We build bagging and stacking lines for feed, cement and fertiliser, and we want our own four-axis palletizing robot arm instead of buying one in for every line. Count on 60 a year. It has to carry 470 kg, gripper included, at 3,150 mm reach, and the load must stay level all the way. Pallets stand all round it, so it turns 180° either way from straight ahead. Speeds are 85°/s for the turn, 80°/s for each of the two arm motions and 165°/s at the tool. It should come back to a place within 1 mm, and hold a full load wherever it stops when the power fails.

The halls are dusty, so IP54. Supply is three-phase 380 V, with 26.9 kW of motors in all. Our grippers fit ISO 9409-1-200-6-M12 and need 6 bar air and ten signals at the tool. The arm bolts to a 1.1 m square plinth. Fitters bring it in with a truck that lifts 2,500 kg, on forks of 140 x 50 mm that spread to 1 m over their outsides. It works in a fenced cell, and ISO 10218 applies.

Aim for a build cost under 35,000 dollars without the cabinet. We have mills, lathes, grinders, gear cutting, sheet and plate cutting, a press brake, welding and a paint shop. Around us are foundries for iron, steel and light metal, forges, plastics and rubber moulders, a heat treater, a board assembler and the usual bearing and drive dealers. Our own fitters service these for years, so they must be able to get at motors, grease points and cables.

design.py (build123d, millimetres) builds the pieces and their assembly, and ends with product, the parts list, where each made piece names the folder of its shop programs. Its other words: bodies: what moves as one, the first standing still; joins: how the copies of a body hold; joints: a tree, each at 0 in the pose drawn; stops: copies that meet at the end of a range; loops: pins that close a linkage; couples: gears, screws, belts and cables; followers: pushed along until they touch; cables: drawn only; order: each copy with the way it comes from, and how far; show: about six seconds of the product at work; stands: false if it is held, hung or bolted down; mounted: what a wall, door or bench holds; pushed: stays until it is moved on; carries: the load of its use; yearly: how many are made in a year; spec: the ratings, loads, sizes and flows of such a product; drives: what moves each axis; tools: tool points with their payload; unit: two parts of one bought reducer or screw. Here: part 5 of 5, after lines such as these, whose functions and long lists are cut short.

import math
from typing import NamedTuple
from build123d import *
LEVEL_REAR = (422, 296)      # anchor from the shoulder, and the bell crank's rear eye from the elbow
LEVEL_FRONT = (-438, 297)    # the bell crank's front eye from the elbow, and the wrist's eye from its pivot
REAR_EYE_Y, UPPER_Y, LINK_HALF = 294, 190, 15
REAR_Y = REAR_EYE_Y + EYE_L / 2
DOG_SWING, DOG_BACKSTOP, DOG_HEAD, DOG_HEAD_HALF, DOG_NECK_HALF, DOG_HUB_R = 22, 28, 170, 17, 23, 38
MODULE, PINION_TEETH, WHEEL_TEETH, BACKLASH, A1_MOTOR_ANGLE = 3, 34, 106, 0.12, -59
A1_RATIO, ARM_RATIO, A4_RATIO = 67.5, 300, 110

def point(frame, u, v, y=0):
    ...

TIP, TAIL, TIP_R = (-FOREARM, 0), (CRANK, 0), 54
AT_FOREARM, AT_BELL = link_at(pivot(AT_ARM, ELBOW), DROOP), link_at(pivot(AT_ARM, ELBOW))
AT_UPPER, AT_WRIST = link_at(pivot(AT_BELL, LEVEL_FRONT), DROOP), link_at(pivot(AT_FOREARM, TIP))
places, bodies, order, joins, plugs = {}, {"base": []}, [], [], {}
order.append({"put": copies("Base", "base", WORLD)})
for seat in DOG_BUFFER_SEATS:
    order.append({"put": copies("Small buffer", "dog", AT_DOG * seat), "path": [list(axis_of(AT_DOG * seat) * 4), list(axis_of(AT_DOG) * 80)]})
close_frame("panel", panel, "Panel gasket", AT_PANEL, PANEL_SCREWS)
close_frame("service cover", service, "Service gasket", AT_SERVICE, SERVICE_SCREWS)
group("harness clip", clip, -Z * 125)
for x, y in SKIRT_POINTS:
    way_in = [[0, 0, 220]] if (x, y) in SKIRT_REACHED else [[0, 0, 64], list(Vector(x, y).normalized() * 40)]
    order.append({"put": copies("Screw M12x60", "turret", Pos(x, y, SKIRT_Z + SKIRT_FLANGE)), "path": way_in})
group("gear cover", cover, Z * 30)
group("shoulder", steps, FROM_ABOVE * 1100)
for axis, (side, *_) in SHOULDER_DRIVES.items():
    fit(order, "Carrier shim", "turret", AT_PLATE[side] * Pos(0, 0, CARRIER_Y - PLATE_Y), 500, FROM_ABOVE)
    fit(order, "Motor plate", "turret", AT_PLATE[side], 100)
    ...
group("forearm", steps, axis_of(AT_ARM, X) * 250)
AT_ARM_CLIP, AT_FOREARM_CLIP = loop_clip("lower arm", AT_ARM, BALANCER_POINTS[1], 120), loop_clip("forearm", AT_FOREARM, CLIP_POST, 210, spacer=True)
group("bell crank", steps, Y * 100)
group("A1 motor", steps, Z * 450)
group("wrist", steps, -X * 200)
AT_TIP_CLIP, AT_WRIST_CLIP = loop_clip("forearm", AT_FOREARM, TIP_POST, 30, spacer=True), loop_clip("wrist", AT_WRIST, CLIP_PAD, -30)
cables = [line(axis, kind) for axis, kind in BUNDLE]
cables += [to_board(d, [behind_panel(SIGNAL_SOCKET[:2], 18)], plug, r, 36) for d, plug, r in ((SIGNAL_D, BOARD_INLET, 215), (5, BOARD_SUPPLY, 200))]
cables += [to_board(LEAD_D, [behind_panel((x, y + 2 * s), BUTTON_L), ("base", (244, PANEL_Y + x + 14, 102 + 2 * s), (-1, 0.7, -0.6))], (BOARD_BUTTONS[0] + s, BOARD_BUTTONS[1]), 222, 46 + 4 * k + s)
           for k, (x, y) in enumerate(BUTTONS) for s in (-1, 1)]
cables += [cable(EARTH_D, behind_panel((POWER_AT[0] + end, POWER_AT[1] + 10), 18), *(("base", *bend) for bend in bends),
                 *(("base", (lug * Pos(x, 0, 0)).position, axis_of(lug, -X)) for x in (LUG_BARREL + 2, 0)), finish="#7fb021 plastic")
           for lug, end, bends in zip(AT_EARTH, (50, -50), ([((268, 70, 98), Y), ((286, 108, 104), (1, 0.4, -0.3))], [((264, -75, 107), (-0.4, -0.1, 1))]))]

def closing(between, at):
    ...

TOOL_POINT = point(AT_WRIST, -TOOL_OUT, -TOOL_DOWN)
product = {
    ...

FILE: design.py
    "loops": [closing(["push link", "forearm"], point(AT_FOREARM, *TAIL)), closing(["rear link", "bell crank"], point(AT_BELL, *LEVEL_REAR, REAR_Y)),
              closing(["upper link", "wrist"], point(AT_WRIST, *LEVEL_FRONT, UPPER_Y))],
    "followers": [{"joint": "A1 dog", "between": ["Stop dog-1", "Turret-1"], "pushed": True}],
    "stops": [{"joint": "A1 dog", "at": side * DOG_SWING, "between": [f"Small buffer-{k}", "Base-1"]} for k, side in ((1, -1), (2, 1))],
    "couples": [
        {"follows": "A1 input", "drive": "A1", "ratio": -A1_RATIO, "between": ["A1 reducer input sleeve-1", "A1 reducer carrier-1"], "unit": True},
        {"follows": "A1 rotor", "drive": "A1 input", "ratio": -WHEEL_TEETH / PINION_TEETH, "between": ["A1 pinion-1", "A1 wheel-1"]},
        {"follows": "A3 rotor", "drive": "A3", "ratio": -ARM_RATIO, "between": ["Arm reducer input gear-1", "Arm reducer end cover-1"], "unit": True},
        {"follows": "A2 rotor", "drive": "A2", "ratio": ARM_RATIO, "between": ["Arm reducer input gear-2", "Arm reducer end cover-2"], "unit": True},
        {"follows": "A4 rotor", "drive": "A4", "ratio": A4_RATIO, "between": ["A4 reducer input gear-1", "A4 reducer crankshaft-1"], "unit": True}],

    # Rated torque holds to 43 degrees a second on A1 and to 30 on A2 and A3, and rated power from there to the top speed, which a full load reaches on the short-time rating.
    # With the full load A3 holds 6.7 kN m at most, and A2 11.5 with the lower arm level: both can stand there under power, with no balancer, or on their brakes (12 and 24 kN m).
    # The controller caps A3's torque where the push link's lever is short, so that the link pulls 75 kN at most.
    "drives": [
        {"joint": "A1", "by": ["Main motor stator-2", "Main motor rotor-2"], "rated": 8500, "peak": 21000, "speed": 85, "brake": True},
        {"joint": "A2", "by": ["Main motor stator-1", "Main motor rotor-1"], "rated": 12200, "peak": 22500, "speed": 80, "brake": True},
        {"joint": "A3", "by": ["Forearm motor stator-1", "Forearm motor rotor-1"], "rated": 12200, "peak": 22500, "speed": 80, "brake": True},
        {"joint": "A4", "by": ["Wrist motor stator-1", "Wrist motor rotor-1"], "rated": 1600, "peak": 4000, "speed": 165, "brake": True}],
    "tools": [{"on": "Tool flange-1", "at": list(TOOL_POINT), "payload_kg": 470}],
    "cables": cables,
    "order": order,
    "show": [{"move": {"A2": 62, "A3": -42}, "seconds": 1.2}, {"move": {"A2": 25, "A3": -2}, "seconds": 1},
             {"move": {"A1": 110, "A4": -200}, "seconds": 1.4}, {"move": {"A2": 85, "A3": -45}, "seconds": 1.1},
             {"move": {"A2": 20, "A3": 0}, "seconds": 1}, {"move": {"A1": 0, "A2": 0, "A4": 0}, "seconds": 1.4}],
    # Bolted down in a fenced cell: crank and links have no guards of their own
    "stands": False,
    "mounted": ["Base-1"],
    "carries": [{"on": ["Tool flange-1"], "newtons": 4610}],
    "spec": {"grams": 2210000, "volts": 380, "watts": 26900, "ip": 54, "mates": [["Tool flange-1", "PCD 200"]]},
}
